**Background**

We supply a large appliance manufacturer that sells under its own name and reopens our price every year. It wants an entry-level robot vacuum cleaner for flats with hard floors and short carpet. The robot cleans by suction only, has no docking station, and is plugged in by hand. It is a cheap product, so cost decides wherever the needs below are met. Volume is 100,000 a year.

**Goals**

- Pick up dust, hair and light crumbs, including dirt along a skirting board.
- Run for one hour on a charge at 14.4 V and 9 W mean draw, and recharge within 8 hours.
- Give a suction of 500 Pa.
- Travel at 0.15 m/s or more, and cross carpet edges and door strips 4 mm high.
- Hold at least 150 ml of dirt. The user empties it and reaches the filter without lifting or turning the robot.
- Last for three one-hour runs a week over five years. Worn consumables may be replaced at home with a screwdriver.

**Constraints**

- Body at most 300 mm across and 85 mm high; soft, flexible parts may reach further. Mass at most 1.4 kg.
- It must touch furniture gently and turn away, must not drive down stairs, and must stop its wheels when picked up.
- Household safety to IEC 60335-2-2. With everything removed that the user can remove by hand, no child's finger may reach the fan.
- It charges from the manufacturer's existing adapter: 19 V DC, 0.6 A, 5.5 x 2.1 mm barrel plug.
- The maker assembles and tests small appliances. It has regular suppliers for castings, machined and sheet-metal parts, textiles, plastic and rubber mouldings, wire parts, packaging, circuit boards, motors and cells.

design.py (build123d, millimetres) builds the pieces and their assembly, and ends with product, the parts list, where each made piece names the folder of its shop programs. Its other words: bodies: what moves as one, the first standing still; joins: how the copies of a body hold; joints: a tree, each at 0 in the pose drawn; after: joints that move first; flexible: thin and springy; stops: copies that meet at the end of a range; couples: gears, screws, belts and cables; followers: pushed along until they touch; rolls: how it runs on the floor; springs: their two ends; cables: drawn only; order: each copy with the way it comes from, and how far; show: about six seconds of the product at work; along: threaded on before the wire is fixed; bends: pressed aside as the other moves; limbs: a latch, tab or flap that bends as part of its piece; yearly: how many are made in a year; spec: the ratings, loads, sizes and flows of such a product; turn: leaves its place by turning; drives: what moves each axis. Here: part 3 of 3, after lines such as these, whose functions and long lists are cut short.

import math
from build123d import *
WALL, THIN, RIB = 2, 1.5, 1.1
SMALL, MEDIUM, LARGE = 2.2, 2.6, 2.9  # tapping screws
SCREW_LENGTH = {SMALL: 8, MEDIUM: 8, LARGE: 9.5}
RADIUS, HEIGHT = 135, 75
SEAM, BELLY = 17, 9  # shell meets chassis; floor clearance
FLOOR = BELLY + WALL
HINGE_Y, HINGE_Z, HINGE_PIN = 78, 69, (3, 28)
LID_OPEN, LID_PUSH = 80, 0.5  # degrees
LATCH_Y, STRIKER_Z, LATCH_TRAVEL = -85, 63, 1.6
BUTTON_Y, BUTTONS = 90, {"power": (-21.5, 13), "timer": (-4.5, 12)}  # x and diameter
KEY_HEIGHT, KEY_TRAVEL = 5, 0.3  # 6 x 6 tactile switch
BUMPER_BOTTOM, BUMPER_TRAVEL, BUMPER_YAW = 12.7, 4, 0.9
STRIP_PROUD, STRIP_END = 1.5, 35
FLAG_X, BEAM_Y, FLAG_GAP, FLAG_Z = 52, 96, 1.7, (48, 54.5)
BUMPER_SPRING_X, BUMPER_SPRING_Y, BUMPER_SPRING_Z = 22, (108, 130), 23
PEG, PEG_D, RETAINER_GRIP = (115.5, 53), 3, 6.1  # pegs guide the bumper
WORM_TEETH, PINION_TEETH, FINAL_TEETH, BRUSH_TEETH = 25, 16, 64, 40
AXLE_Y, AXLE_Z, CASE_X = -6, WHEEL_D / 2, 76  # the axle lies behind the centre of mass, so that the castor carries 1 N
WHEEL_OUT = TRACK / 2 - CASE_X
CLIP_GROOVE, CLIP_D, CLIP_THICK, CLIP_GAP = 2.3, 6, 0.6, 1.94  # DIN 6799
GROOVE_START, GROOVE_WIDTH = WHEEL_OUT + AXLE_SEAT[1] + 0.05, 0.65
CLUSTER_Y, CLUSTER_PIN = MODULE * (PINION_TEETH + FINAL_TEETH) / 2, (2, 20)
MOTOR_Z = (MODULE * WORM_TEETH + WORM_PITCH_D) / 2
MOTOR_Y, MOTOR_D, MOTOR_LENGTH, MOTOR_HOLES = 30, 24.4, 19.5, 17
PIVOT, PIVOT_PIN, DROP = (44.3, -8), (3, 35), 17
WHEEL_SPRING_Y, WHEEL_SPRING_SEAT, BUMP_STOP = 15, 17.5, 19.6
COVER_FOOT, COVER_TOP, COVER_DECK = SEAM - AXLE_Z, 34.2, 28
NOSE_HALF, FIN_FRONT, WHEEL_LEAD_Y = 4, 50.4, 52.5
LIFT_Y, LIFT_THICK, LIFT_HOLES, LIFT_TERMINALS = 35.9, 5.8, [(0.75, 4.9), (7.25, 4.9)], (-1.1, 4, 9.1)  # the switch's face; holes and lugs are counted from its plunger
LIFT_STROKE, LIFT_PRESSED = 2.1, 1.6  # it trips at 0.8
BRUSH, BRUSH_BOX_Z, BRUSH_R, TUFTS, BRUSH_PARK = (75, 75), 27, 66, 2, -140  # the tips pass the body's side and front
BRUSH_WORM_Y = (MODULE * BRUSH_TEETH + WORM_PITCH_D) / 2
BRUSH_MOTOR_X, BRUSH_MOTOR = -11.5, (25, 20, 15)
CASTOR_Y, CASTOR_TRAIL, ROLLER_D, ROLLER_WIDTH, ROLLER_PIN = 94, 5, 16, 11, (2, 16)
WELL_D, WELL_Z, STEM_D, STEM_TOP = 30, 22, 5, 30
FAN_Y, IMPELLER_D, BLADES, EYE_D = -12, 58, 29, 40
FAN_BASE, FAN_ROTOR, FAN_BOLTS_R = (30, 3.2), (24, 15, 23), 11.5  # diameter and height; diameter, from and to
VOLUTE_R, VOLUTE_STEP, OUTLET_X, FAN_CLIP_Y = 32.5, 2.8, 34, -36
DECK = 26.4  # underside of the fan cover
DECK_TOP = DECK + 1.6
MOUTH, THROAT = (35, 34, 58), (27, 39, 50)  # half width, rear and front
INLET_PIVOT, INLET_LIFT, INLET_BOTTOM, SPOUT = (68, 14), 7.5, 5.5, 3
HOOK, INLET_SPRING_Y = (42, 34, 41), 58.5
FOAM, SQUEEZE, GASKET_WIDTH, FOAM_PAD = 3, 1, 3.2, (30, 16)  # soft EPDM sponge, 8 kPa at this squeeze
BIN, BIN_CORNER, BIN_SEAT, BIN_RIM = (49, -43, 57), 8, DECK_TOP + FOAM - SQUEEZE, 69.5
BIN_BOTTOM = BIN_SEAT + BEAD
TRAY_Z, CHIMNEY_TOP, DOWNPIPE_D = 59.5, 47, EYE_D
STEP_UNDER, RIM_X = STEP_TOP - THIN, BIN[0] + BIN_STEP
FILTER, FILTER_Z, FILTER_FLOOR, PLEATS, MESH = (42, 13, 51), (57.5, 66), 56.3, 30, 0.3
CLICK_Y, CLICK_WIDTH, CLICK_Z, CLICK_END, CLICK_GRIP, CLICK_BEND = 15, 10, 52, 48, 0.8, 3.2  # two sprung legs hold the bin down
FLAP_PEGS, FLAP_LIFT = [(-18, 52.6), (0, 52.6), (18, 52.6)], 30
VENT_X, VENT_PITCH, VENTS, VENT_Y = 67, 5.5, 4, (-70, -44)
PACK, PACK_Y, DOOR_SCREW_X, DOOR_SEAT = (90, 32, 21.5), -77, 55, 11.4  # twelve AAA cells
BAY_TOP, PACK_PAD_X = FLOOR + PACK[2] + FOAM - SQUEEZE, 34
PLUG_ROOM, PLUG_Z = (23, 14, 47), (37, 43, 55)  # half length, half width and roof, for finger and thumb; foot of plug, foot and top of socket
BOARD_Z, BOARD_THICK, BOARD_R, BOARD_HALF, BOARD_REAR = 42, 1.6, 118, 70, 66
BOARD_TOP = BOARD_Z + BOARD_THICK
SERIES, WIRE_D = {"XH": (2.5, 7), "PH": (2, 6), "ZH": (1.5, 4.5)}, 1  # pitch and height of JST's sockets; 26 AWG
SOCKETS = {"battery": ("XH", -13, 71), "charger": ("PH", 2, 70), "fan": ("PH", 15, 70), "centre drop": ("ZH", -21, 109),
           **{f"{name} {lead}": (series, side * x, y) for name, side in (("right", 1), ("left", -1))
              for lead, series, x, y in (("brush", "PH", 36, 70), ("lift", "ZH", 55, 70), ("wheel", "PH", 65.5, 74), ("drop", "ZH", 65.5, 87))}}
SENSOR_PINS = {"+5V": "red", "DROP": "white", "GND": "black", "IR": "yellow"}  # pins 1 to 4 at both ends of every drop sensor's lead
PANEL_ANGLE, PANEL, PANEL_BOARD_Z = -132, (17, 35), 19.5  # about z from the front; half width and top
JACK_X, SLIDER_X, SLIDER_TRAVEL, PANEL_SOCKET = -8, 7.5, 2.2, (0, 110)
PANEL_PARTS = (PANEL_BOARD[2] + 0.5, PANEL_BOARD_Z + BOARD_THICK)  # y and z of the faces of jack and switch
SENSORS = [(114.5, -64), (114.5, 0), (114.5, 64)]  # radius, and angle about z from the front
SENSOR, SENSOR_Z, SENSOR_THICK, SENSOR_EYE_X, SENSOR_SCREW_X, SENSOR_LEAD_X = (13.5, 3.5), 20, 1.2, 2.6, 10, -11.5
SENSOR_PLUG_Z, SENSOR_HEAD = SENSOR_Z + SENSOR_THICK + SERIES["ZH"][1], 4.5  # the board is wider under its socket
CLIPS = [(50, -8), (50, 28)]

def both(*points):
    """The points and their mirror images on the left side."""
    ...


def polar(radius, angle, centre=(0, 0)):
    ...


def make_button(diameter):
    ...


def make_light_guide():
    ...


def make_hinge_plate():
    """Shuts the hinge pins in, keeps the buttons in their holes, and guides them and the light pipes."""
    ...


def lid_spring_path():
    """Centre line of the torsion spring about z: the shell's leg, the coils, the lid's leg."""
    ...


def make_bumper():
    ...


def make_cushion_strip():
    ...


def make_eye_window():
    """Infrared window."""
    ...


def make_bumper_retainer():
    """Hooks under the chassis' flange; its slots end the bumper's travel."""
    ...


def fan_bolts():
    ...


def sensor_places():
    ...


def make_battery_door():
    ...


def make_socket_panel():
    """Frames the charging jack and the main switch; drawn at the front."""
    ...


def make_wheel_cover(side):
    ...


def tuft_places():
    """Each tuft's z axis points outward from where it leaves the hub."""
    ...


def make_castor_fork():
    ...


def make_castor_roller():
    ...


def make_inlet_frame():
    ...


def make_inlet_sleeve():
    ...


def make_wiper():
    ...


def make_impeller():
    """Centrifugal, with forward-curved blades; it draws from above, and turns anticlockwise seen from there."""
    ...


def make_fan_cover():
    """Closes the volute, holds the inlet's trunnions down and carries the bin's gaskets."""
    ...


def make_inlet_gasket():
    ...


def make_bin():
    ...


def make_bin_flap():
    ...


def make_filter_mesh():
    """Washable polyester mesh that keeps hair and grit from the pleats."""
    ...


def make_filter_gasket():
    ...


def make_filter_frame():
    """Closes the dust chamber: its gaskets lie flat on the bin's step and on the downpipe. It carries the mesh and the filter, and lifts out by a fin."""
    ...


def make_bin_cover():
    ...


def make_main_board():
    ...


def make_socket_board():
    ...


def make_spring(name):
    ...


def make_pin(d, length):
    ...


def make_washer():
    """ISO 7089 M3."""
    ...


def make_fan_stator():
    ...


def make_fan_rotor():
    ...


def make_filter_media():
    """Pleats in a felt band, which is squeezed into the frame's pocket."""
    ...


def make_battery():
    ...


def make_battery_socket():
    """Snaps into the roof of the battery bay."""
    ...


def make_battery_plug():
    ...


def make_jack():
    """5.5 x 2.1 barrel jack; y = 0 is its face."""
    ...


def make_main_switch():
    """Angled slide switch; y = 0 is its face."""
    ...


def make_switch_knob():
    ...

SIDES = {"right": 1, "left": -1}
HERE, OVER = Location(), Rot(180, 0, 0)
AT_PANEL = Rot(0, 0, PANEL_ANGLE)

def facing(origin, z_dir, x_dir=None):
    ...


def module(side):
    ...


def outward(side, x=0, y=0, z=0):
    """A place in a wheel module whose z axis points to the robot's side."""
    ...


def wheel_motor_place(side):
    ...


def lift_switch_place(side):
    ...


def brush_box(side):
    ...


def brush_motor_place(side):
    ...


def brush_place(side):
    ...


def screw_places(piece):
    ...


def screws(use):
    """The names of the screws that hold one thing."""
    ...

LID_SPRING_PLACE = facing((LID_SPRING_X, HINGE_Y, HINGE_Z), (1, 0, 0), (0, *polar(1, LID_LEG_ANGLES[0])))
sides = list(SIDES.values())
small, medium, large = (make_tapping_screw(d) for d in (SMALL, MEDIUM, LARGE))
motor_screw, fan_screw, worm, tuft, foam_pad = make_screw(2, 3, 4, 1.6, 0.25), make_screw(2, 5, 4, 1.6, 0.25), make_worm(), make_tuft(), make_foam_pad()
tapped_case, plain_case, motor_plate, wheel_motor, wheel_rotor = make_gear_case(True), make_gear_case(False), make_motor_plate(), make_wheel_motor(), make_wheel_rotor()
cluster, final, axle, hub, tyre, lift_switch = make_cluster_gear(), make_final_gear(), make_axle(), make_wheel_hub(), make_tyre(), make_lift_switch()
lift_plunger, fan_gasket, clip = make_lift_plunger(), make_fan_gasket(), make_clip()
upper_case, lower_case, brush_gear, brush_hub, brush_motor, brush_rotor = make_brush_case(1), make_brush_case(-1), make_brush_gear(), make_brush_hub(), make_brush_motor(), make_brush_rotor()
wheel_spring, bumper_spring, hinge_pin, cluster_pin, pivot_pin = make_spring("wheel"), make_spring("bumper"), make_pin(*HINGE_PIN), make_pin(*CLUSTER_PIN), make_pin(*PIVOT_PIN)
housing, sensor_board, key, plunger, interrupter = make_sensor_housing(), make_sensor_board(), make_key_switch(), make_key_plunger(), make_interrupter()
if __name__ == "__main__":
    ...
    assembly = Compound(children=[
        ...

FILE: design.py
        HERE * make_hinge_plate(),  # Hinge plate-1
        Pos(BUTTONS["power"][0], BUTTON_Y) * make_button(BUTTONS["power"][1]),  # Power button-1
        Pos(BUTTONS["timer"][0], BUTTON_Y) * make_button(BUTTONS["timer"][1]),  # Timer button-1
        HERE * make_light_guide(),  # Light guide-1
        HERE * make_bumper(),  # Bumper-1
        HERE * make_cushion_strip(),  # Cushion strip-1
        HERE * make_eye_window(),  # Eye window-1
        HERE * make_bumper_retainer(),  # Bumper retainer-1
        *[facing((side * BUMPER_SPRING_X, BUMPER_SPRING_Y[0], BUMPER_SPRING_Z), (0, 1, 0)) * bumper_spring for side in sides],  # Bumper spring
        module(1) * make_wheel_cover(1),  # Right wheel cover-1
        module(-1) * make_wheel_cover(-1),  # Left wheel cover-1
        *[module(side) * tapped_case for side in sides],  # Gear case
        *[module(side) * plain_case for side in sides],  # Gear case lid
        *[wheel_motor_place(side) * wheel_motor for side in sides],  # Wheel motor
        *[wheel_motor_place(side) * wheel_rotor for side in sides],  # Wheel motor rotor
        *[wheel_motor_place(side) * motor_plate for side in sides],  # Motor plate
        *[module(side) * facing((0, CLUSTER_Y, MOTOR_Z), (0, -1, 0), (0, 0, -1)) * worm for side in sides],  # Worm
        *[brush_box(side) * facing((0, BRUSH_WORM_Y, 0), (1, 0, 0), (0, -1, 0)) * Rot(0, 0, BRUSH_PARK * BRUSH_TEETH) * worm for side in sides],  # Worm
        *[outward(side, y=CLUSTER_Y) * cluster for side in sides],  # Cluster gear
        *[outward(side, -CLUSTER_PIN[1] / 2, CLUSTER_Y) * cluster_pin for side in sides],  # Cluster pin
        *[outward(side) * Rot(0, 0, 180 / FINAL_TEETH) * final for side in sides],  # Final gear
        *[outward(side) * axle for side in sides],  # Axle
        *[outward(side, GROOVE_START + (GROOVE_WIDTH - CLIP_THICK) / 2) * clip for side in sides],  # Axle clip
        *[outward(side, WHEEL_OUT) * hub for side in sides],  # Wheel hub
        *[outward(side, WHEEL_OUT) * tyre for side in sides],  # Tyre
        *[outward(side, -PIVOT_PIN[1] / 2, *PIVOT) * pivot_pin for side in sides],  # Pivot pin
        *[module(side) * Pos(0, WHEEL_SPRING_Y, WHEEL_SPRING_SEAT) * wheel_spring for side in sides],  # Wheel spring
        *[lift_switch_place(side) * lift_switch for side in sides],  # Lift switch
        *[lift_switch_place(side) * lift_plunger for side in sides],  # Lift plunger
        *[brush_box(side) * upper_case for side in sides],  # Brush case A
        *[brush_box(side) * lower_case for side in sides],  # Brush case B
        *[brush_motor_place(side) * brush_motor for side in sides],  # Brush motor
        *[brush_motor_place(side) * brush_rotor for side in sides],  # Brush motor rotor
        *[brush_place(side) * Pos(0, 0, BRUSH_BOX_Z) * brush_gear for side in sides],  # Brush gear
        *[brush_place(side) * brush_hub for side in sides],  # Brush hub
        *[brush_place(side) * place * tuft for side in sides for place in tuft_places()],  # Bristle tuft
        Pos(0, CASTOR_Y) * make_castor_fork(),  # Castor fork-1
        facing((0, CASTOR_Y - CASTOR_TRAIL, ROLLER_D / 2), (1, 0, 0)) * make_castor_roller(),  # Castor roller-1
        facing((-ROLLER_PIN[1] / 2, CASTOR_Y - CASTOR_TRAIL, ROLLER_D / 2), (1, 0, 0)) * make_pin(*ROLLER_PIN),  # Roller pin-1
        Pos(0, CASTOR_Y, STEM_TOP + 0.3) * make_washer(),  # Castor washer-1
        HERE * make_inlet_frame(),  # Inlet frame-1
        HERE * make_inlet_sleeve(),  # Inlet sleeve-1
        Pos(0, MOUTH[1] - THIN) * Rot(90, 0, 0) * make_wiper(),  # Wiper-1
        Pos(0, INLET_SPRING_Y, INLET_PIVOT[1]) * make_spring("inlet"),  # Inlet spring-1
        Pos(0, FAN_Y) * make_fan_stator(),  # Fan motor-1
        Pos(0, FAN_Y) * make_fan_rotor(),  # Fan motor rotor-1
        Pos(0, FAN_Y) * make_impeller(),  # Impeller-1
        HERE * make_fan_cover(),  # Fan cover-1
        *[Pos(0, FAN_Y, z) * fan_gasket for z in (DECK_TOP, TRAY_Z - FOAM)],  # Fan gasket
        Pos(0, 0, DECK_TOP) * make_inlet_gasket(),  # Inlet gasket-1
        HERE * make_bin(),  # Dust bin-1
        HERE * make_bin_flap(),  # Bin flap-1
        HERE * make_filter_frame(),  # Filter frame-1
        Pos(0, 0, TRAY_Z - FOAM) * make_filter_gasket(),  # Filter gasket-1
        Pos(0, 0, FILTER_FLOOR - MESH) * make_filter_mesh(),  # Filter mesh-1
        HERE * make_filter_media(),  # HEPA filter-1
        HERE * make_bin_cover(),  # Bin cover-1
        *[Pos(side * PACK_PAD_X, PACK_Y, FLOOR + PACK[2]) * Rot(0, 0, 90) * foam_pad for side in sides],  # Foam pad
        Pos(0, PACK_Y, FLOOR) * make_battery(),  # Battery pack-1
        Pos(0, PACK_Y) * make_battery_socket(),  # Battery socket-1
        Pos(0, PACK_Y) * make_battery_plug(),  # Battery plug-1
        HERE * make_battery_door(),  # Battery door-1
        Pos(0, 0, BOARD_Z) * make_main_board(),  # Main board-1
        *[Pos(x, BUTTON_Y, BOARD_TOP) * key for x, _ in BUTTONS.values()],  # Tactile switch
        *[Pos(x, BUTTON_Y, BOARD_TOP) * plunger for x, _ in BUTTONS.values()],  # Tactile plunger
        *[Pos(side * FLAG_X, BEAM_Y, BOARD_TOP) * interrupter for side in sides],  # Bump sensor
        AT_PANEL * Pos(0, 0, PANEL_BOARD_Z) * make_socket_board(),  # Socket board-1
        AT_PANEL * Pos(JACK_X, *PANEL_PARTS) * make_jack(),  # Charging jack-1
        AT_PANEL * Pos(SLIDER_X, *PANEL_PARTS) * make_main_switch(),  # Main switch-1
        AT_PANEL * Pos(SLIDER_X - SLIDER_TRAVEL / 2, *PANEL_PARTS) * make_switch_knob(),  # Main switch knob-1
        AT_PANEL * make_socket_panel(),  # Socket panel-1
        *[place * housing for place in sensor_places()],  # Sensor housing
        *[place * Pos(0, 0, SENSOR_Z + SENSOR_THICK) * OVER * sensor_board for place in sensor_places()],  # Drop sensor board
        *[place * small for place in screw_places("Small screw")],  # Small screw
        *[place * medium for place in screw_places("Medium screw")],  # Medium screw
        *[place * large for place in screw_places("Shell screw")],  # Shell screw
        *[place * motor_screw for place in screw_places("Motor screw")],  # Motor screw
        *[place * fan_screw for place in screw_places("Fan screw")],  # Fan screw
    ])


# ---------------------------------------------------------------- Product

PINK, DARK, BLACK, WHITE = "#e3adbd plastic", "#3a3a3e plastic", "black plastic", "#f1efe8 plastic"
UP, DOWN, AHEAD, BACK, RIGHT, LEFT = [0, 0, 1], [0, 0, -1], [0, 1, 0], [0, -1, 0], [1, 0, 0], [-1, 0, 0]


def made(name, material, finish, **more):
    return {name: {"folder": name.lower().replace(" ", "_"), "material": material, "finish": finish, **more}}


def unit(name, finish, material, parts, **more):
    """A bought unit; parts gives the grams of its fixed and its moving piece."""
    return {piece: {"bought": name, "finish": finish, "material": material, "grams": grams, **more.get(piece.replace(" ", "_"), {})} for piece, grams in parts.items()}


def tapped(points, start, end):
    return {"threads": [{"male": False, "d": 2, "pitch": 0.4, "from": [x, y, start], "to": [x, y, end]} for x, y in points]}


def put(copies, way=None, travel=40, **more):
    step = {"put": [copies] if isinstance(copies, str) else copies, **more}
    return {**step, "from": way, "travel": travel} if way else step


def hinge(name, on, at, axis, **more):
    return {"name": name, "type": "hinge", "on": on, "moves": name, "at": list(at), "axis": axis, **more}


def slide(name, at, axis, travel, **more):
    return {"name": name, "type": "slide", "on": "chassis", "moves": name, "at": list(at), "axis": axis, "range": [0, travel], **more}


def point(place, x=0, y=0, z=0):
    return tuple((place * Pos(x, y, z)).position)


def wires(colours, terminals, way, points, ends, end_way, body="chassis", carried=0):
    """One wire from each terminal to its end, bundled along the points; the terminals and the first carried points move with body."""
    count = len(terminals)
    middle = [sum(map(Vector, terminals), Vector()) / count, *map(Vector, points), sum(map(Vector, ends), Vector()) / count]
    ways = [((b - a).normalized() + (c - b).normalized()).normalized() for a, b, c in zip(middle, middle[1:], middle[2:])]
    across, planes = Vector(terminals[0]) - middle[0], []
    for origin, direction in zip(points, ways):
        across = (across - direction * across.dot(direction)).normalized()
        planes.append(Plane(origin, across, direction).location)
    spread, cables = WIRE_D / 2 / math.sin(math.pi / count), []
    for k, (colour, terminal, end) in enumerate(zip(colours.split(), terminals, ends)):
        run = [(terminal, way), *[(point(plane, *polar(spread, 360 * k / count)), w) for plane, w in zip(planes, ways)], (end, end_way)]
        cables.append({"d": WIRE_D, "finish": f"{colour} plastic", "through": [[body if n <= carried else "chassis", list(p), list(w)] for n, (p, w) in enumerate(run)]})
    return cables


def pins(place, count, pitch=SERIES["PH"][0]):
    """A row of terminals along the place's x axis."""
    return [point(place, pitch * (k - (count - 1) / 2)) for k in range(count)]


def lead(colours, terminals, way, points, socket, turn=0, **more):
    """Wires that end in a keyed plug on the main board; the plug's housing is left out"""
    series, x, y = SOCKETS[socket]
    pitch, height = SERIES[series]
    return wires(colours, terminals, way, points, pins(Pos(x, y, BOARD_TOP + height) * Rot(0, 0, turn), len(terminals), pitch), DOWN, **more)


def sensor_lead(place, points, socket, turn=0):
    terminals = pins(place * Pos(SENSOR_LEAD_X, 0, SENSOR_PLUG_Z) * Rot(0, 0, -90), len(SENSOR_PINS), SERIES["ZH"][0])
    return lead(" ".join(SENSOR_PINS.values()), terminals, UP, points, socket, turn)


def side_run(side, z, rise):
    """Through the clips beside the bin well, and round its front corner."""
    return [(side * x, y, z) for x, y in CLIPS] + [(side * 53, 45, z + 10), (side * 51, 59, rise - 3), (side * 38, 63, rise)]

def side_leads(name, side):
    x, y, deck = side * CASE_X, AXLE_Y + WHEEL_LEAD_Y, AXLE_Z + COVER_DECK
    motor = [(*polar(0.85, 72 * k, (x, y)), AXLE_Z + MOTOR_Z + 9.5) for k in range(5)]
    slack = [(x, y, deck + 3), (side * 79, 53, 68), (side * 85, 61, 63), (side * 78, 69, 60), (side * 69, 73, 57)]
    lugs = [point(lift_switch_place(side), at, 8.5) for at in LIFT_TERMINALS[:2]]  # common and normally open
    return [
        *lead("black yellow red blue white", motor, UP, slack, f"{name} wheel", 90, body=f"{name} arm", carried=1),
        *lead("yellow black", lugs, UP, [(side * 71, 21.5, 64.3), (side * 65, 29, 61.5), (side * 64, 46, 60.5), (side * 58, 63, 58)], f"{name} lift"),
        *lead("red black", pins(brush_motor_place(side) * Pos(0, 0, -BRUSH_MOTOR[0] - 3.5), 2, 14), (-side, 0, 0),
              [(side * 21, 76, 30), (side * 23, 64.2, 37), (side * 27, 62.5, 48), (side * 32.5, 66, 56)], f"{name} brush"),
        *sensor_lead(sensor_places()[1 - side], [(side * 103, 63, 38), (side * 97, 79, 50), (side * 76, 86, 59)], f"{name} drop", 90),
    ]


def side_bodies(name, k):
    return {
        f"{name} arm": [f"{piece}-{k}" for piece in ("Gear case", "Gear case lid", "Wheel motor", "Motor plate", "Cluster pin")] + screws(f"{name} case") + screws(f"{name} motor"),
        f"{name} wheel": [f"{piece}-{k}" for piece in ("Tyre", "Wheel hub", "Axle", "Axle clip", "Final gear")],
        f"{name} cluster": [f"Cluster gear-{k}"],
        f"{name} lift plunger": [f"Lift plunger-{k}"],
        f"{name} wheel rotor": [f"Wheel motor rotor-{k}", f"Worm-{k}"],
        f"{name} brush": [f"Brush gear-{k}", f"Brush hub-{k}", *tufts(k), *screws(f"{name} brush")],
        f"{name} brush rotor": [f"Brush motor rotor-{k}", f"Worm-{k + 2}"],
    }


def tufts(k):
    return [f"Bristle tuft-{TUFTS * (k - 1) + n + 1}" for n in range(TUFTS)]


def side_joints(name, side):
    return [
        hinge(f"{name} arm", "chassis", point(module(side), 0, *PIVOT), RIGHT, range=[0, DROP], lifted=True),
        hinge(f"{name} wheel", f"{name} arm", point(module(side), side * WHEEL_OUT), LEFT),
        hinge(f"{name} cluster", f"{name} arm", point(module(side), 0, CLUSTER_Y), LEFT),
        hinge(f"{name} wheel rotor", f"{name} arm", point(wheel_motor_place(side)), BACK),
        slide(f"{name} lift plunger", point(lift_switch_place(side)), BACK, LIFT_STROKE),
        hinge(f"{name} brush", "chassis", point(brush_box(side)), [0, 0, side]),
        hinge(f"{name} brush rotor", "chassis", point(brush_motor_place(side)), [side, 0, 0]),
    ]


def side_joins(name, k):
    cover = f"{name.title()} wheel cover-1"
    pressed = [
        (f"Worm-{k}", f"Wheel motor rotor-{k}"), (f"Worm-{k + 2}", f"Brush motor rotor-{k}"), (f"Axle-{k}", f"Final gear-{k}"), (f"Pivot pin-{k}", cover),  # on knurls
        (f"Cluster pin-{k}", f"Gear case-{k}"), (f"Cluster pin-{k}", f"Gear case lid-{k}"),  # in blind holes
        (f"Lift switch-{k}", cover),  # on pegs, under a rib of the top shell
        *[(copy, f"Brush hub-{k}") for copy in tufts(k)],  # each tuft is folded round a wire staple that bites into the hub
    ]
    return [[*pair, "press"] for pair in pressed] + [[f"Tyre-{k}", f"Wheel hub-{k}", "overmould"],
                                                     [f"Tactile switch-{k}", "Main board-1", "solder"], [f"Bump sensor-{k}", "Main board-1", "solder"]]


def side_steps(name, side, k):
    """Builds and fits one side's brush drive and wheel module."""
    out = [side, 0, 0]
    below, above = (f"Brush case {half}-{k}" for half in "BA"[::side])
    return [
        {"group": f"{name} brush motor", "steps": [put([f"Brush motor-{k}", f"Brush motor rotor-{k}"]), put(f"Worm-{k + 2}", out, 12)]},
        {"group": f"{name} brush drive", "steps": [put(below), put(f"Brush gear-{k}", UP), put(f"@{name} brush motor", UP), put(above, UP)]},
        put(f"@{name} brush drive", UP, 60),
        {"group": f"{name} wheel motor", "steps": [put([f"Wheel motor-{k}", f"Wheel motor rotor-{k}"]), put(f"Motor plate-{k}", BACK, 20),
                                                   put(screws(f"{name} motor"), BACK, 20), put(f"Worm-{k}", BACK, 12)]},
        {"group": f"{name} wheel", "steps": [put(f"Wheel hub-{k}"), put(f"Tyre-{k}", in_place="poured")]},  # the tyre is injected round the hub
        {"group": f"{name} axle", "steps": [put(f"Axle-{k}"), put(f"Final gear-{k}", out, 45)]},
        {"group": f"{name} arm", "steps": [put(f"Gear case-{k}"), put(f"Cluster pin-{k}", LEFT),
                                           *[put(copy, LEFT, 50) for copy in (f"@{name} axle", f"Cluster gear-{k}")[::side]],
                                           put(f"@{name} wheel motor", LEFT), put(f"Gear case lid-{k}", LEFT), put(screws(f"{name} case"), LEFT, 20),
                                           put(f"@{name} wheel", out, 25), put(f"Axle clip-{k}", DOWN, 8)]},
        {"group": f"{name} wheel module", "steps": [put(f"{name.title()} wheel cover-1"), put(f"Wheel spring-{k}", DOWN, 50), put(f"@{name} arm", DOWN, 60),
                                                    put(f"Pivot pin-{k}", [-side, 0, 0]), put([f"Lift switch-{k}", f"Lift plunger-{k}"], UP, 15)]},
        put(f"@{name} wheel module", UP, 70),
    ]


EACH_SIDE = [(name, side, k) for k, (name, side) in enumerate(SIDES.items(), 1)]
PANEL_OUT, PANEL_ALONG = list(point(AT_PANEL, 0, 1)), list(point(AT_PANEL, 1))
CLICKS = {f"{name} click": side for name, side in SIDES.items()}
LID_SPRING_TIPS = [list(point(LID_SPRING_PLACE, *lid_spring_path() @ end)) for end in (0, 1)]

product = {
    "name": "Robot vacuum cleaner",
    "yearly": 100000,
    "pieces": {
        **made("Chassis", "ABS", DARK), **made("Top shell", "ABS", PINK), **made("Lid", "ABS", PINK), **made("Push pad", "ABS", "#b4b2b6 plastic", set=True),
        **made("Power button", "ABS", "#e6c6d4 plastic"), **made("Timer button", "ABS", "#ebb9c7 plastic"), **made("Light guide", "PC", "#403a40 plastic"),
        **made("Hinge plate", "ABS", WHITE), **made("Lid spring", "spring steel", "steel"),
        **made("Bumper", "ABS", PINK), **made("Cushion strip", "PVC", "#7c7c80 plastic"), **made("Eye window", "PC", "#24161c plastic"),
        **made("Bumper retainer", "acetal (POM)", DARK), **made("Bumper spring", "spring steel", "steel"),
        **made("Right wheel cover", "ABS", DARK), **made("Left wheel cover", "ABS", DARK), **made("Gear case", "acetal (POM)", BLACK), **made("Gear case lid", "acetal (POM)", BLACK),
        **made("Motor plate", "galvanised steel DX51D", "zinc steel"), **made("Worm", "acetal (POM)", WHITE),
        **made("Cluster gear", "PA6", WHITE), **made("Final gear", "acetal (POM)", WHITE), **made("Axle", "cold-heading steel C10C", "zinc steel"),
        **made("Wheel hub", "ABS", "#707074 plastic"), **made("Tyre", "TPE", "black rubber"), **made("Wheel spring", "spring steel", "steel"),
        **made("Brush case A", "acetal (POM)", BLACK), **made("Brush case B", "acetal (POM)", BLACK), **made("Brush gear", "PA6", WHITE), **made("Brush hub", "ABS", BLACK),
        **made("Castor fork", "acetal (POM)", BLACK), **made("Castor roller", "PA6", WHITE),
        **made("Inlet frame", "ABS", BLACK), **made("Inlet sleeve", "silicone", "grey rubber"), **made("Wiper", "rubber", "grey rubber"), **made("Inlet spring", "spring steel", "steel"),
        **made("Impeller", "ABS", BLACK), **made("Fan cover", "ABS", DARK),
        **made("Fan gasket", "foam", "black foam"), **made("Inlet gasket", "foam", "black foam"), **made("Filter gasket", "foam", "black foam"), **made("Foam pad", "foam", "black foam"),
        **made("Dust bin", "ABS", "clear"), **made("Bin cover", "ABS", "clear"), **made("Bin flap", "silicone", "grey rubber"), **made("Filter frame", "ABS", WHITE),
        **made("Filter mesh", "fabric", "white"),
        **made("Battery door", "ABS", DARK), **made("Socket panel", "ABS", DARK), **made("Sensor housing", "ABS", BLACK),
        **made("Main board", "FR4", "green"), **made("Socket board", "FR4", "green"), **made("Drop sensor board", "FR4", "green"),
        **unit("DC motor 320, 12 V 2 W, 6400 rpm, with Hall encoder", "zinc steel", "steel", {"Wheel motor": 31, "Wheel motor rotor": 2},
               Wheel_motor=tapped(both((MOTOR_HOLES / 2, 0)), 0, -3)),
        **unit("DC motor 130, long shaft, 12 V 1 W, 6400 rpm", "zinc steel", "steel", {"Brush motor": 17, "Brush motor rotor": 1}),
        **unit("brushless fan motor with driver and ball bearings, 14.4 V 5 W, 9000 rpm", "steel", "steel", {"Fan motor": 22, "Fan motor rotor": 11},
               Fan_motor=tapped([(x, y - FAN_Y) for x, y in fan_bolts()], FLOOR, FLOOR + FAN_BASE[1])),
        **unit("NiMH battery pack, 12 AAA cells, 14.4 V 800 mAh, with thermistor and resettable fuse", "#2f8f4e plastic", "steel", {"Battery pack": 155}),
        **unit("keyed panel socket, 3 pins at 2 mm, 3 A", WHITE, "PA6", {"Battery socket": 0.6}),
        **unit("keyed plug with latch, 3 pins at 2 mm, 3 A", WHITE, "PA6", {"Battery plug": 0.3}),
        **unit("push-push latch, lets go at 1 mm", BLACK, "acetal (POM)", {"Latch": 1.4, "Latch jaws": 0.2}, Latch_jaws={"flexible": True}),
        **unit("subminiature microswitch 1 A, long stroke (trips at 0.8 of 2.1 mm)", BLACK, "PA6", {"Lift switch": 0.6, "Lift plunger": 0.02}),
        **unit("tactile switch 6 x 6 x 5", BLACK, "PA6", {"Tactile switch": 0.2, "Tactile plunger": 0.05}),
        **unit("photo-interrupter ITR9608", BLACK, "PC", {"Bump sensor": 0.7}),
        **unit("DC barrel jack 5.5 x 2.1 for boards", BLACK, "PA6", {"Charging jack": 1.5}),
        **unit("slide switch 1101M2S3AQE2, angled, 28 V 6 A", "#8a8a8e plastic", "PA6", {"Main switch": 1, "Main switch knob": 0.1}),
        **unit("pleated HEPA filter cartridge 84 x 38 x 8.5", "white", "felt", {"HEPA filter": 3}),
        **unit("tuft of nylon bristles", "#d8d8d4 plastic", "PA6", {"Bristle tuft": 0.2}, Bristle_tuft={"flexible": True}),
        **{name: {"bought": f"ISO2338 {d}x{length}"} for name, (d, length) in {"Hinge pin": HINGE_PIN, "Cluster pin": CLUSTER_PIN}.items()},
        # The knurl at the trailing end of these pins is drawn smooth
        **unit(f"knurled pin {PIVOT_PIN[0]} x {PIVOT_PIN[1]}", "steel", "steel", {"Pivot pin": 1.9}),
        **unit(f"knurled pin {ROLLER_PIN[0]} x {ROLLER_PIN[1]}", "steel", "steel", {"Roller pin": 0.4}),
        **{name: {"bought": f"TAPPING {d}x{SCREW_LENGTH[d]}"} for name, d in {"Small screw": SMALL, "Medium screw": MEDIUM, "Shell screw": LARGE}.items()},
        # The M2 screws carry a locking patch, which their standard's name leaves out
        "Motor screw": {"bought": "ISO7045 M2x3"}, "Fan screw": {"bought": "ISO7045 M2x5"}, "Castor washer": {"bought": "ISO7089 M3"},
        "Axle clip": {"bought": f"DIN6799 {CLIP_GROOVE}"},
    },
    "bodies": {
        "chassis": ["Chassis-1"],
        **{body: copies for name, _, k in EACH_SIDE for body, copies in side_bodies(name, k).items()},
        "fan": ["Fan motor rotor-1", "Impeller-1"],
        "castor": ["Castor fork-1", "Roller pin-1", "Castor washer-1", *screws("castor")],
        "roller": ["Castor roller-1"],
        "inlet": ["Inlet frame-1", "Wiper-1"],
        "bumper": ["Bumper-1", "Cushion strip-1", "Eye window-1", "Bumper retainer-1", "Bumper spring-1", "Bumper spring-2", *screws("retainer")],
        "lid": ["Lid-1", "Push pad-1"],
        "bin": ["Dust bin-1", "Bin flap-1", "Filter frame-1", "Filter gasket-1", "Fan gasket-2", "Filter mesh-1", "HEPA filter-1", "Bin cover-1"],
        # A button only rests on its switch's plunger, and both move as one
        **{f"{name} button": [f"{name.title()} button-1", f"Tactile plunger-{k}"] for k, name in enumerate(BUTTONS, 1)},
        "main switch": ["Main switch knob-1"],
        "latch": ["Latch jaws-1"],
    },
    "joins": [
        *[join for name, _, k in EACH_SIDE for join in side_joins(name, k)],
        ["Push pad-1", "Lid-1", "stake"], ["Latch-1", "Top shell-1", "snap"], ["Battery socket-1", "Chassis-1", "snap"], ["Bin cover-1", "Dust bin-1", "snap"],
        ["Roller pin-1", "Castor fork-1", "press"], ["Impeller-1", "Fan motor rotor-1", "glue"], ["Wiper-1", "Inlet frame-1", "press"],
        ["Inlet sleeve-1", "Fan cover-1", "press"],
        ["Bin flap-1", "Dust bin-1", "press"],  # stretched over headed pegs
        ["Cushion strip-1", "Bumper-1", "glue"], ["Eye window-1", "Bumper-1", "glue"], ["Filter mesh-1", "Filter frame-1", "glue"],
        ["HEPA filter-1", "Filter frame-1", "press"], ["Battery plug-1", "Battery socket-1", "snap"], ["Bumper spring-1", "Bumper-1", "press"], ["Bumper spring-2", "Bumper-1", "press"],
        ["Fan gasket-1", "Fan cover-1", "glue"], ["Inlet gasket-1", "Fan cover-1", "glue"], ["Fan gasket-2", "Filter frame-1", "glue"], ["Filter gasket-1", "Filter frame-1", "glue"],
        ["Foam pad-1", "Battery pack-1", "glue"], ["Foam pad-2", "Battery pack-1", "glue"],
        ["Charging jack-1", "Socket board-1", "solder"], ["Main switch-1", "Socket board-1", "solder"],
    ],
    "joints": [
        *[joint for name, side, _ in EACH_SIDE for joint in side_joints(name, side)],
        hinge("fan", "chassis", (0, FAN_Y, FAN_ROTOR[1]), UP),
        hinge("castor", "chassis", (0, CASTOR_Y, WELL_Z), UP),
        hinge("roller", "castor", (0, CASTOR_Y - CASTOR_TRAIL, ROLLER_D / 2), LEFT),
        hinge("inlet", "chassis", (0, *INLET_PIVOT), LEFT, range=[0, INLET_LIFT]),
        hinge("lid", "chassis", (0, HINGE_Y, HINGE_Z), LEFT, range=[-LID_PUSH, LID_OPEN], holds_by=["Latch jaws-1", "Lid-1"]),
        {"name": "bumper", "type": "turn-slide", "on": "chassis", "moves": "bumper", "at": [0, PEG[1], SEAM], "axis": BACK, "about": UP,
         "range": {"slide": [0, BUMPER_TRAVEL], "turn": [-BUMPER_YAW, BUMPER_YAW]}, "after": {"bumper.slide": BUMPER_TRAVEL / 2}},
        slide("latch", (0, LATCH_Y, STRIKER_Z), DOWN, LATCH_TRAVEL),
        # Its two legs click under the shell and hold the bin on its gaskets; a pull on the bin bends them in
        slide("bin", (0, CLICK_Y, BIN_BOTTOM), UP, 48, comes_out=True, holds_by="hand", after={"lid": LID_OPEN, **dict.fromkeys(CLICKS, CLICK_BEND)}),
        *[slide(f"{name} button", (x, BUTTON_Y, HEIGHT), DOWN, KEY_TRAVEL, holds_by=[f"Tactile switch-{k}", f"Tactile plunger-{k}"]) for k, (name, (x, _)) in enumerate(BUTTONS.items(), 1)],
        slide("main switch", point(AT_PANEL, SLIDER_X, *PANEL_PARTS), PANEL_ALONG, SLIDER_TRAVEL, holds_by=["Main switch-1", "Main switch knob-1"]),
    ],
    "followers": [
        {"joint": "latch", "between": ["Latch jaws-1", "Lid-1"], "toward": -1},
        *[{"joint": f"{name} lift plunger", "between": [f"Lift plunger-{k}", f"Gear case-{k}"], "toward": -1} for name, _, k in EACH_SIDE],
    ],
    "limbs": [{"name": "flap", "of": "Bin flap-1", "box": [[-THROAT[0] - 3, THROAT[1] - 3, CHIMNEY_TOP - 1], [THROAT[0] + 3, THROAT[2], CHIMNEY_TOP + 2]],
               "at": [0, THROAT[2], CHIMNEY_TOP + 0.3], "axis": LEFT, "range": [0, FLAP_LIFT]},
              *[{"name": name, "of": "Dust bin-1", "at": [side * (RIM_X + 2.5), CLICK_Y, BIN_RIM - 2], "axis": [0, side, 0], "range": [0, CLICK_BEND],
                 "box": [[min(side * (RIM_X + 1), side * (RIM_X + 6)), CLICK_Y - CLICK_WIDTH / 2 - 1, CLICK_END - 1],
                         [max(side * (RIM_X + 1), side * (RIM_X + 6)), CLICK_Y + CLICK_WIDTH / 2 + 1, BIN_RIM - 2]]} for name, side in CLICKS.items()]],
    "stops": [
        *[{"joint": f"{name} arm", "at": at, "between": [f"Gear case-{k}", f"{name.title()} wheel cover-1"]} for name, _, k in EACH_SIDE for at in (0, DROP)],
        *[{"joint": "bumper.slide", "at": at, "between": ["Bumper retainer-1", "Chassis-1"]} for at in (0, BUMPER_TRAVEL)],
        {"joint": "inlet", "at": 0, "between": ["Inlet frame-1", "Chassis-1"]}, {"joint": "inlet", "at": INLET_LIFT, "between": ["Inlet frame-1", "Fan cover-1"]},
        *[{"joint": "lid", "at": at, "between": ["Lid-1", "Top shell-1"]} for at in (-LID_PUSH, LID_OPEN)],
    ],
    "couples": [couple for name, _, k in EACH_SIDE for couple in (
        {"follows": f"{name} cluster", "drive": f"{name} wheel", "ratio": -FINAL_TEETH / PINION_TEETH, "between": [f"Cluster gear-{k}", f"Final gear-{k}"]},
        {"follows": f"{name} wheel rotor", "drive": f"{name} cluster", "ratio": WORM_TEETH, "between": [f"Worm-{k}", f"Cluster gear-{k}"]},
        {"follows": f"{name} brush rotor", "drive": f"{name} brush", "ratio": BRUSH_TEETH, "between": [f"Worm-{k + 2}", f"Brush gear-{k}"]})],
    "drives": [
        *[{"joint": f"{name} wheel", "by": [f"Wheel motor-{k}", f"Wheel motor rotor-{k}"], "rated": 0.04, "peak": 0.25, "speed": 384} for name, _, k in EACH_SIDE],
        *[{"joint": f"{name} brush", "by": [f"Brush motor-{k}", f"Brush motor rotor-{k}"], "rated": 0.015, "peak": 0.06, "speed": 960} for name, _, k in EACH_SIDE],
        {"joint": "fan", "by": ["Fan motor-1", "Fan motor rotor-1"], "rated": 0.004, "peak": 0.012, "speed": 54000},
    ],
    "rolls": {"along": AHEAD, "wheels": [["right wheel", "Tyre-1"], ["left wheel", "Tyre-2"], ["roller", "Castor roller-1"]]},
    "bends": [["Latch jaws-1", "Lid-1"], ["Inlet sleeve-1", "Inlet frame-1"], *[[copy, "Wiper-1"] for k in (1, 2) for copy in tufts(k)]],
    "springs": [
        *[{"copy": f"Wheel spring-{k}", "from": [f"{name} arm", list(point(module(side), 0, WHEEL_SPRING_Y, WHEEL_SPRING_SEAT))],
           "to": ["chassis", list(point(module(side), 0, WHEEL_SPRING_Y, COVER_TOP - THIN))]} for name, side, k in EACH_SIDE],
        *[{"copy": f"Bumper spring-{k}", "from": ["chassis", [side * BUMPER_SPRING_X, BUMPER_SPRING_Y[0], BUMPER_SPRING_Z]],
           "to": ["bumper", [side * BUMPER_SPRING_X, BUMPER_SPRING_Y[1], BUMPER_SPRING_Z]]} for _, side, k in EACH_SIDE],
        {"copy": "Inlet spring-1", "from": ["inlet", [0, INLET_SPRING_Y, INLET_PIVOT[1]]], "to": ["chassis", [0, INLET_SPRING_Y, DECK]]},
        {"copy": "Lid spring-1", "from": ["chassis", LID_SPRING_TIPS[0]], "to": ["lid", LID_SPRING_TIPS[1]]},
    ],
    # Rails. Adapter, 19 V 0.6 A: jack, charger lead, charge transistor and resistors (0.2 A), pack. Pack, 14.4 V, 0.65 A mean and 2 A peak:
    # its own fuse, keyed plug in the bay, battery lead, 2 A resettable fuse with a diode against reversal, charger lead, main switch, motor rail.
    # 5 V, 0.05 A mean: regulator for logic, lamps and sensors, fed by the adapter, or by the motor rail through a latch that the power button sets
    # and the controller lets go after a run or at 12 V (then 0.05 mA flows). The 12 V motors are pulsed down from the motor rail.
    # Wheel motors, 0.67 A peak, and their Hall encoders: one H-bridge and one counter input each, by the wheel leads.
    # Brush motors, 0.3 A peak: one transistor each, with a shunt that reports a jam from 0.18 A, by the brush leads. Fan motor, 0.35 A: one transistor, by the fan lead.
    # Lift switches: inputs on which the controller halts all motors, by the lift leads. Drop sensors: analogue inputs, read with their lamps pulsed
    # on and off, by the drop leads; no difference counts as a drop. Pack thermistor: analogue input, by the battery lead.
    # Eye, bump sensors, buttons and lamps sit on the main board. The main switch cuts every drive.
    # Plugs: battery XH 3, charger PH 4, wheels PH 5, fan and brushes PH 2, drop sensors ZH 4, lift switches ZH 2.
    "cables": [
        *[cable for name, side, _ in EACH_SIDE for cable in side_leads(name, side)],
        *wires("red white black", pins(Pos(10, PACK_Y + 7, FLOOR + PACK[2]), 3), UP,
               [(13, -70, 39), (19, -77, 42), (12, -87, 43), (-12, -87, 43), (-19, -77, 42), (-13, -67, 40), (-2, -66.5, 36), (0, -73, 34)], pins(Pos(0, PACK_Y, PLUG_Z[0]), 3), UP),
        *lead("red white black", pins(Pos(0, PACK_Y, PLUG_Z[2]), 3), UP,
              [(-5, -73, 60.5), (-25, -66, 58), (-45, -59, 48), (-50, -50, 33), (-50, -32, 19), *side_run(-1, 16, 35), (-24, 62, 41), (-19, 63, 51), (-15.5, 66.5, 57)], "battery"),
        *lead("black orange red brown", pins(AT_PANEL * Pos(*PANEL_SOCKET, PANEL_PARTS[1] + SERIES["PH"][1]), 4), UP,
              [(74, -66, 37), (60, -52, 27), (50, -30, 18.5), *side_run(1, 17.5, 37), (18, 62.5, 39), (11, 62.5, 48), (6, 66, 57)], "charger"),
        *lead("red black", pins(Pos(0, FAN_Y - FAN_BASE[0] / 2, FLOOR + 1.6), 2, WIRE_D), BACK,
              [(0, FAN_CLIP_Y, 12), (3, -43, 12.3), (22, -47, 13), (40, -43, 13.5), (49, -28, 13.5), *side_run(1, 13.5, 33), (29, 61, 35), (22, 61.5, 46), (18, 66, 56)], "fan"),
        *sensor_lead(sensor_places()[1], [(-13, 118.5, 35), (-15, 120.5, 45), (-18, 115.5, 56)], "centre drop"),
    ],
    "order": [
        put("Chassis-1"),
        put("Battery socket-1", UP),
        {"group": "castor", "steps": [put("Castor fork-1"), put("Castor roller-1", DOWN), put("Roller pin-1", RIGHT)]},
        put("@castor", DOWN), put("Castor washer-1", UP), put(screws("castor"), UP),
        *[put([f"{piece}-{k + 1}" for k in range(len(SENSORS))], UP, 50) for piece in ("Sensor housing", "Drop sensor board")], put(screws("sensors"), UP),
        put(["Fan motor-1", "Fan motor rotor-1"], UP, 50), put(screws("fan"), DOWN), put("Impeller-1", UP, 50),
        # Both cuffs of the sleeve are worked on in the open, with the fan cover lying on its back
        {"group": "inlet", "steps": [put("Inlet frame-1"), put("Wiper-1", DOWN)]},
        {"group": "fan cover", "steps": [put("Fan cover-1"), put(["Fan gasket-1", "Inlet gasket-1"], UP), put("Inlet sleeve-1", DOWN), put("Inlet spring-1", DOWN), put("@inlet", DOWN)]},
        put("@fan cover", UP, 50), put(screws("fan cover"), UP),
        *[step for name, side, k in EACH_SIDE for step in side_steps(name, side, k)],
        put(screws("brush boxes"), UP), put(screws("wheel covers"), UP, 50),
        {"group": "socket board", "steps": [put("Socket board-1"), put("Charging jack-1", UP), put(["Main switch-1", "Main switch knob-1"], UP)]},
        put("@socket board", UP), put(screws("socket board"), UP), put("Socket panel-1", PANEL_OUT, 20),
        {"group": "main board", "steps": [put("Main board-1"), *[put([f"Tactile switch-{k}", f"Tactile plunger-{k}"], UP) for k in (1, 2)], put(["Bump sensor-1", "Bump sensor-2"], UP)]},
        put("@main board", UP), put(screws("main board"), UP),
        {"group": "filter", "steps": [put("Filter frame-1"), put(["Filter mesh-1", "Filter gasket-1", "Fan gasket-2"], DOWN), put("HEPA filter-1", UP)]},
        {"group": "bin", "steps": [put("Dust bin-1"), put("Bin flap-1", UP), put("@filter", UP), put("Bin cover-1", UP)]},
        {"group": "lid", "steps": [put("Lid-1"), put("Push pad-1", UP)]},
        {"group": "top", "steps": [
            put("Top shell-1"), put(["Latch-1", "Latch jaws-1"], UP), put("@bin", UP, 60),
            put("@lid", turn={"at": [0, HINGE_Y, HINGE_Z], "axis": LEFT, "angle": LID_OPEN - 2}, path=[[0, -5.5, 0.35], [0, -2.8, 1.3], [0, -0.9, 1.4], [0, 0, 30]]),
            put("Lid spring-1", DOWN, 60), put("Hinge pin-1", RIGHT, 29), put("Hinge pin-2", LEFT, 29),
            put(["Power button-1", "Timer button-1", "Light guide-1"], DOWN, 60), put("Hinge plate-1", DOWN, 60), put(screws("hinge plate"), DOWN)]},
        put("@top", UP, 70), put(screws("shell"), DOWN, 60),
        {"group": "bumper", "steps": [put("Bumper-1"), put("Eye window-1", BACK), put("Cushion strip-1", AHEAD), put(["Bumper spring-1", "Bumper spring-2"], BACK)]},
        put("@bumper", AHEAD, 110), put("Bumper retainer-1", DOWN), put(screws("retainer"), DOWN),
        {"group": "battery", "steps": [put("Battery pack-1"), put(["Foam pad-1", "Foam pad-2"], UP)]},
        put("Battery plug-1", DOWN, 50), put("@battery", DOWN), put("Battery door-1", DOWN), put(screws("door"), DOWN),
        *[step for name, side, k in EACH_SIDE for step in (
            {"group": f"{name} brush", "steps": [put(f"Brush hub-{k}"), *[put(copy, list((brush_place(side) * place).z_axis.direction), 10) for copy, place in zip(tufts(k), tuft_places())]]},
            put(f"@{name} brush", DOWN), put(screws(f"{name} brush"), DOWN))],
    ],
    "show": [
        {"move": {"main switch": SLIDER_TRAVEL, "power button": KEY_TRAVEL}, "seconds": 0.3},
        {"move": {"power button": 0, "roll": 300, "right brush": 1080, "left brush": 1080, "fan": 5400, "inlet": INLET_LIFT}, "seconds": 2, "steady": True},
        {"move": {"bumper.slide": BUMPER_TRAVEL, "inlet": 0}, "seconds": 0.2},
        {"move": {"bumper.slide": 0, "roll": 150, "castor": 180, "right brush": 1800, "left brush": 1800, "fan": 9000}, "seconds": 1.2, "steady": True},
        {"move": {"lid": LID_OPEN, **dict.fromkeys(CLICKS, CLICK_BEND)}, "seconds": 0.8},
        {"move": {"bin": 45}, "seconds": 0.7},
        {"move": {"bin": 0}, "seconds": 0.6},
        {"move": {"lid": 0, **dict.fromkeys(CLICKS, 0)}, "seconds": 0.7},
    ],
    "spec": {
        "size": [2 * RADIUS, 2 * RADIUS + STRIP_PROUD, HEIGHT], "grams": 1200, "volts": 14.4, "watts": 9, "run_hours": 1,
        # The narrowest passages are the exhaust slots; the fan sucks, so the pressure is below the room's
        "flows": [{"of": "air", "bar": 0.005, "in": [0, sum(MOUTH[1:]) / 2, INLET_BOTTOM + 2], "out": [VENT_X, sum(VENT_Y) / 2, BELLY + 1],
                   "open": {"flap": FLAP_LIFT}, "shut": {"flap": 0}, "bore": 2.5}],
    },
}
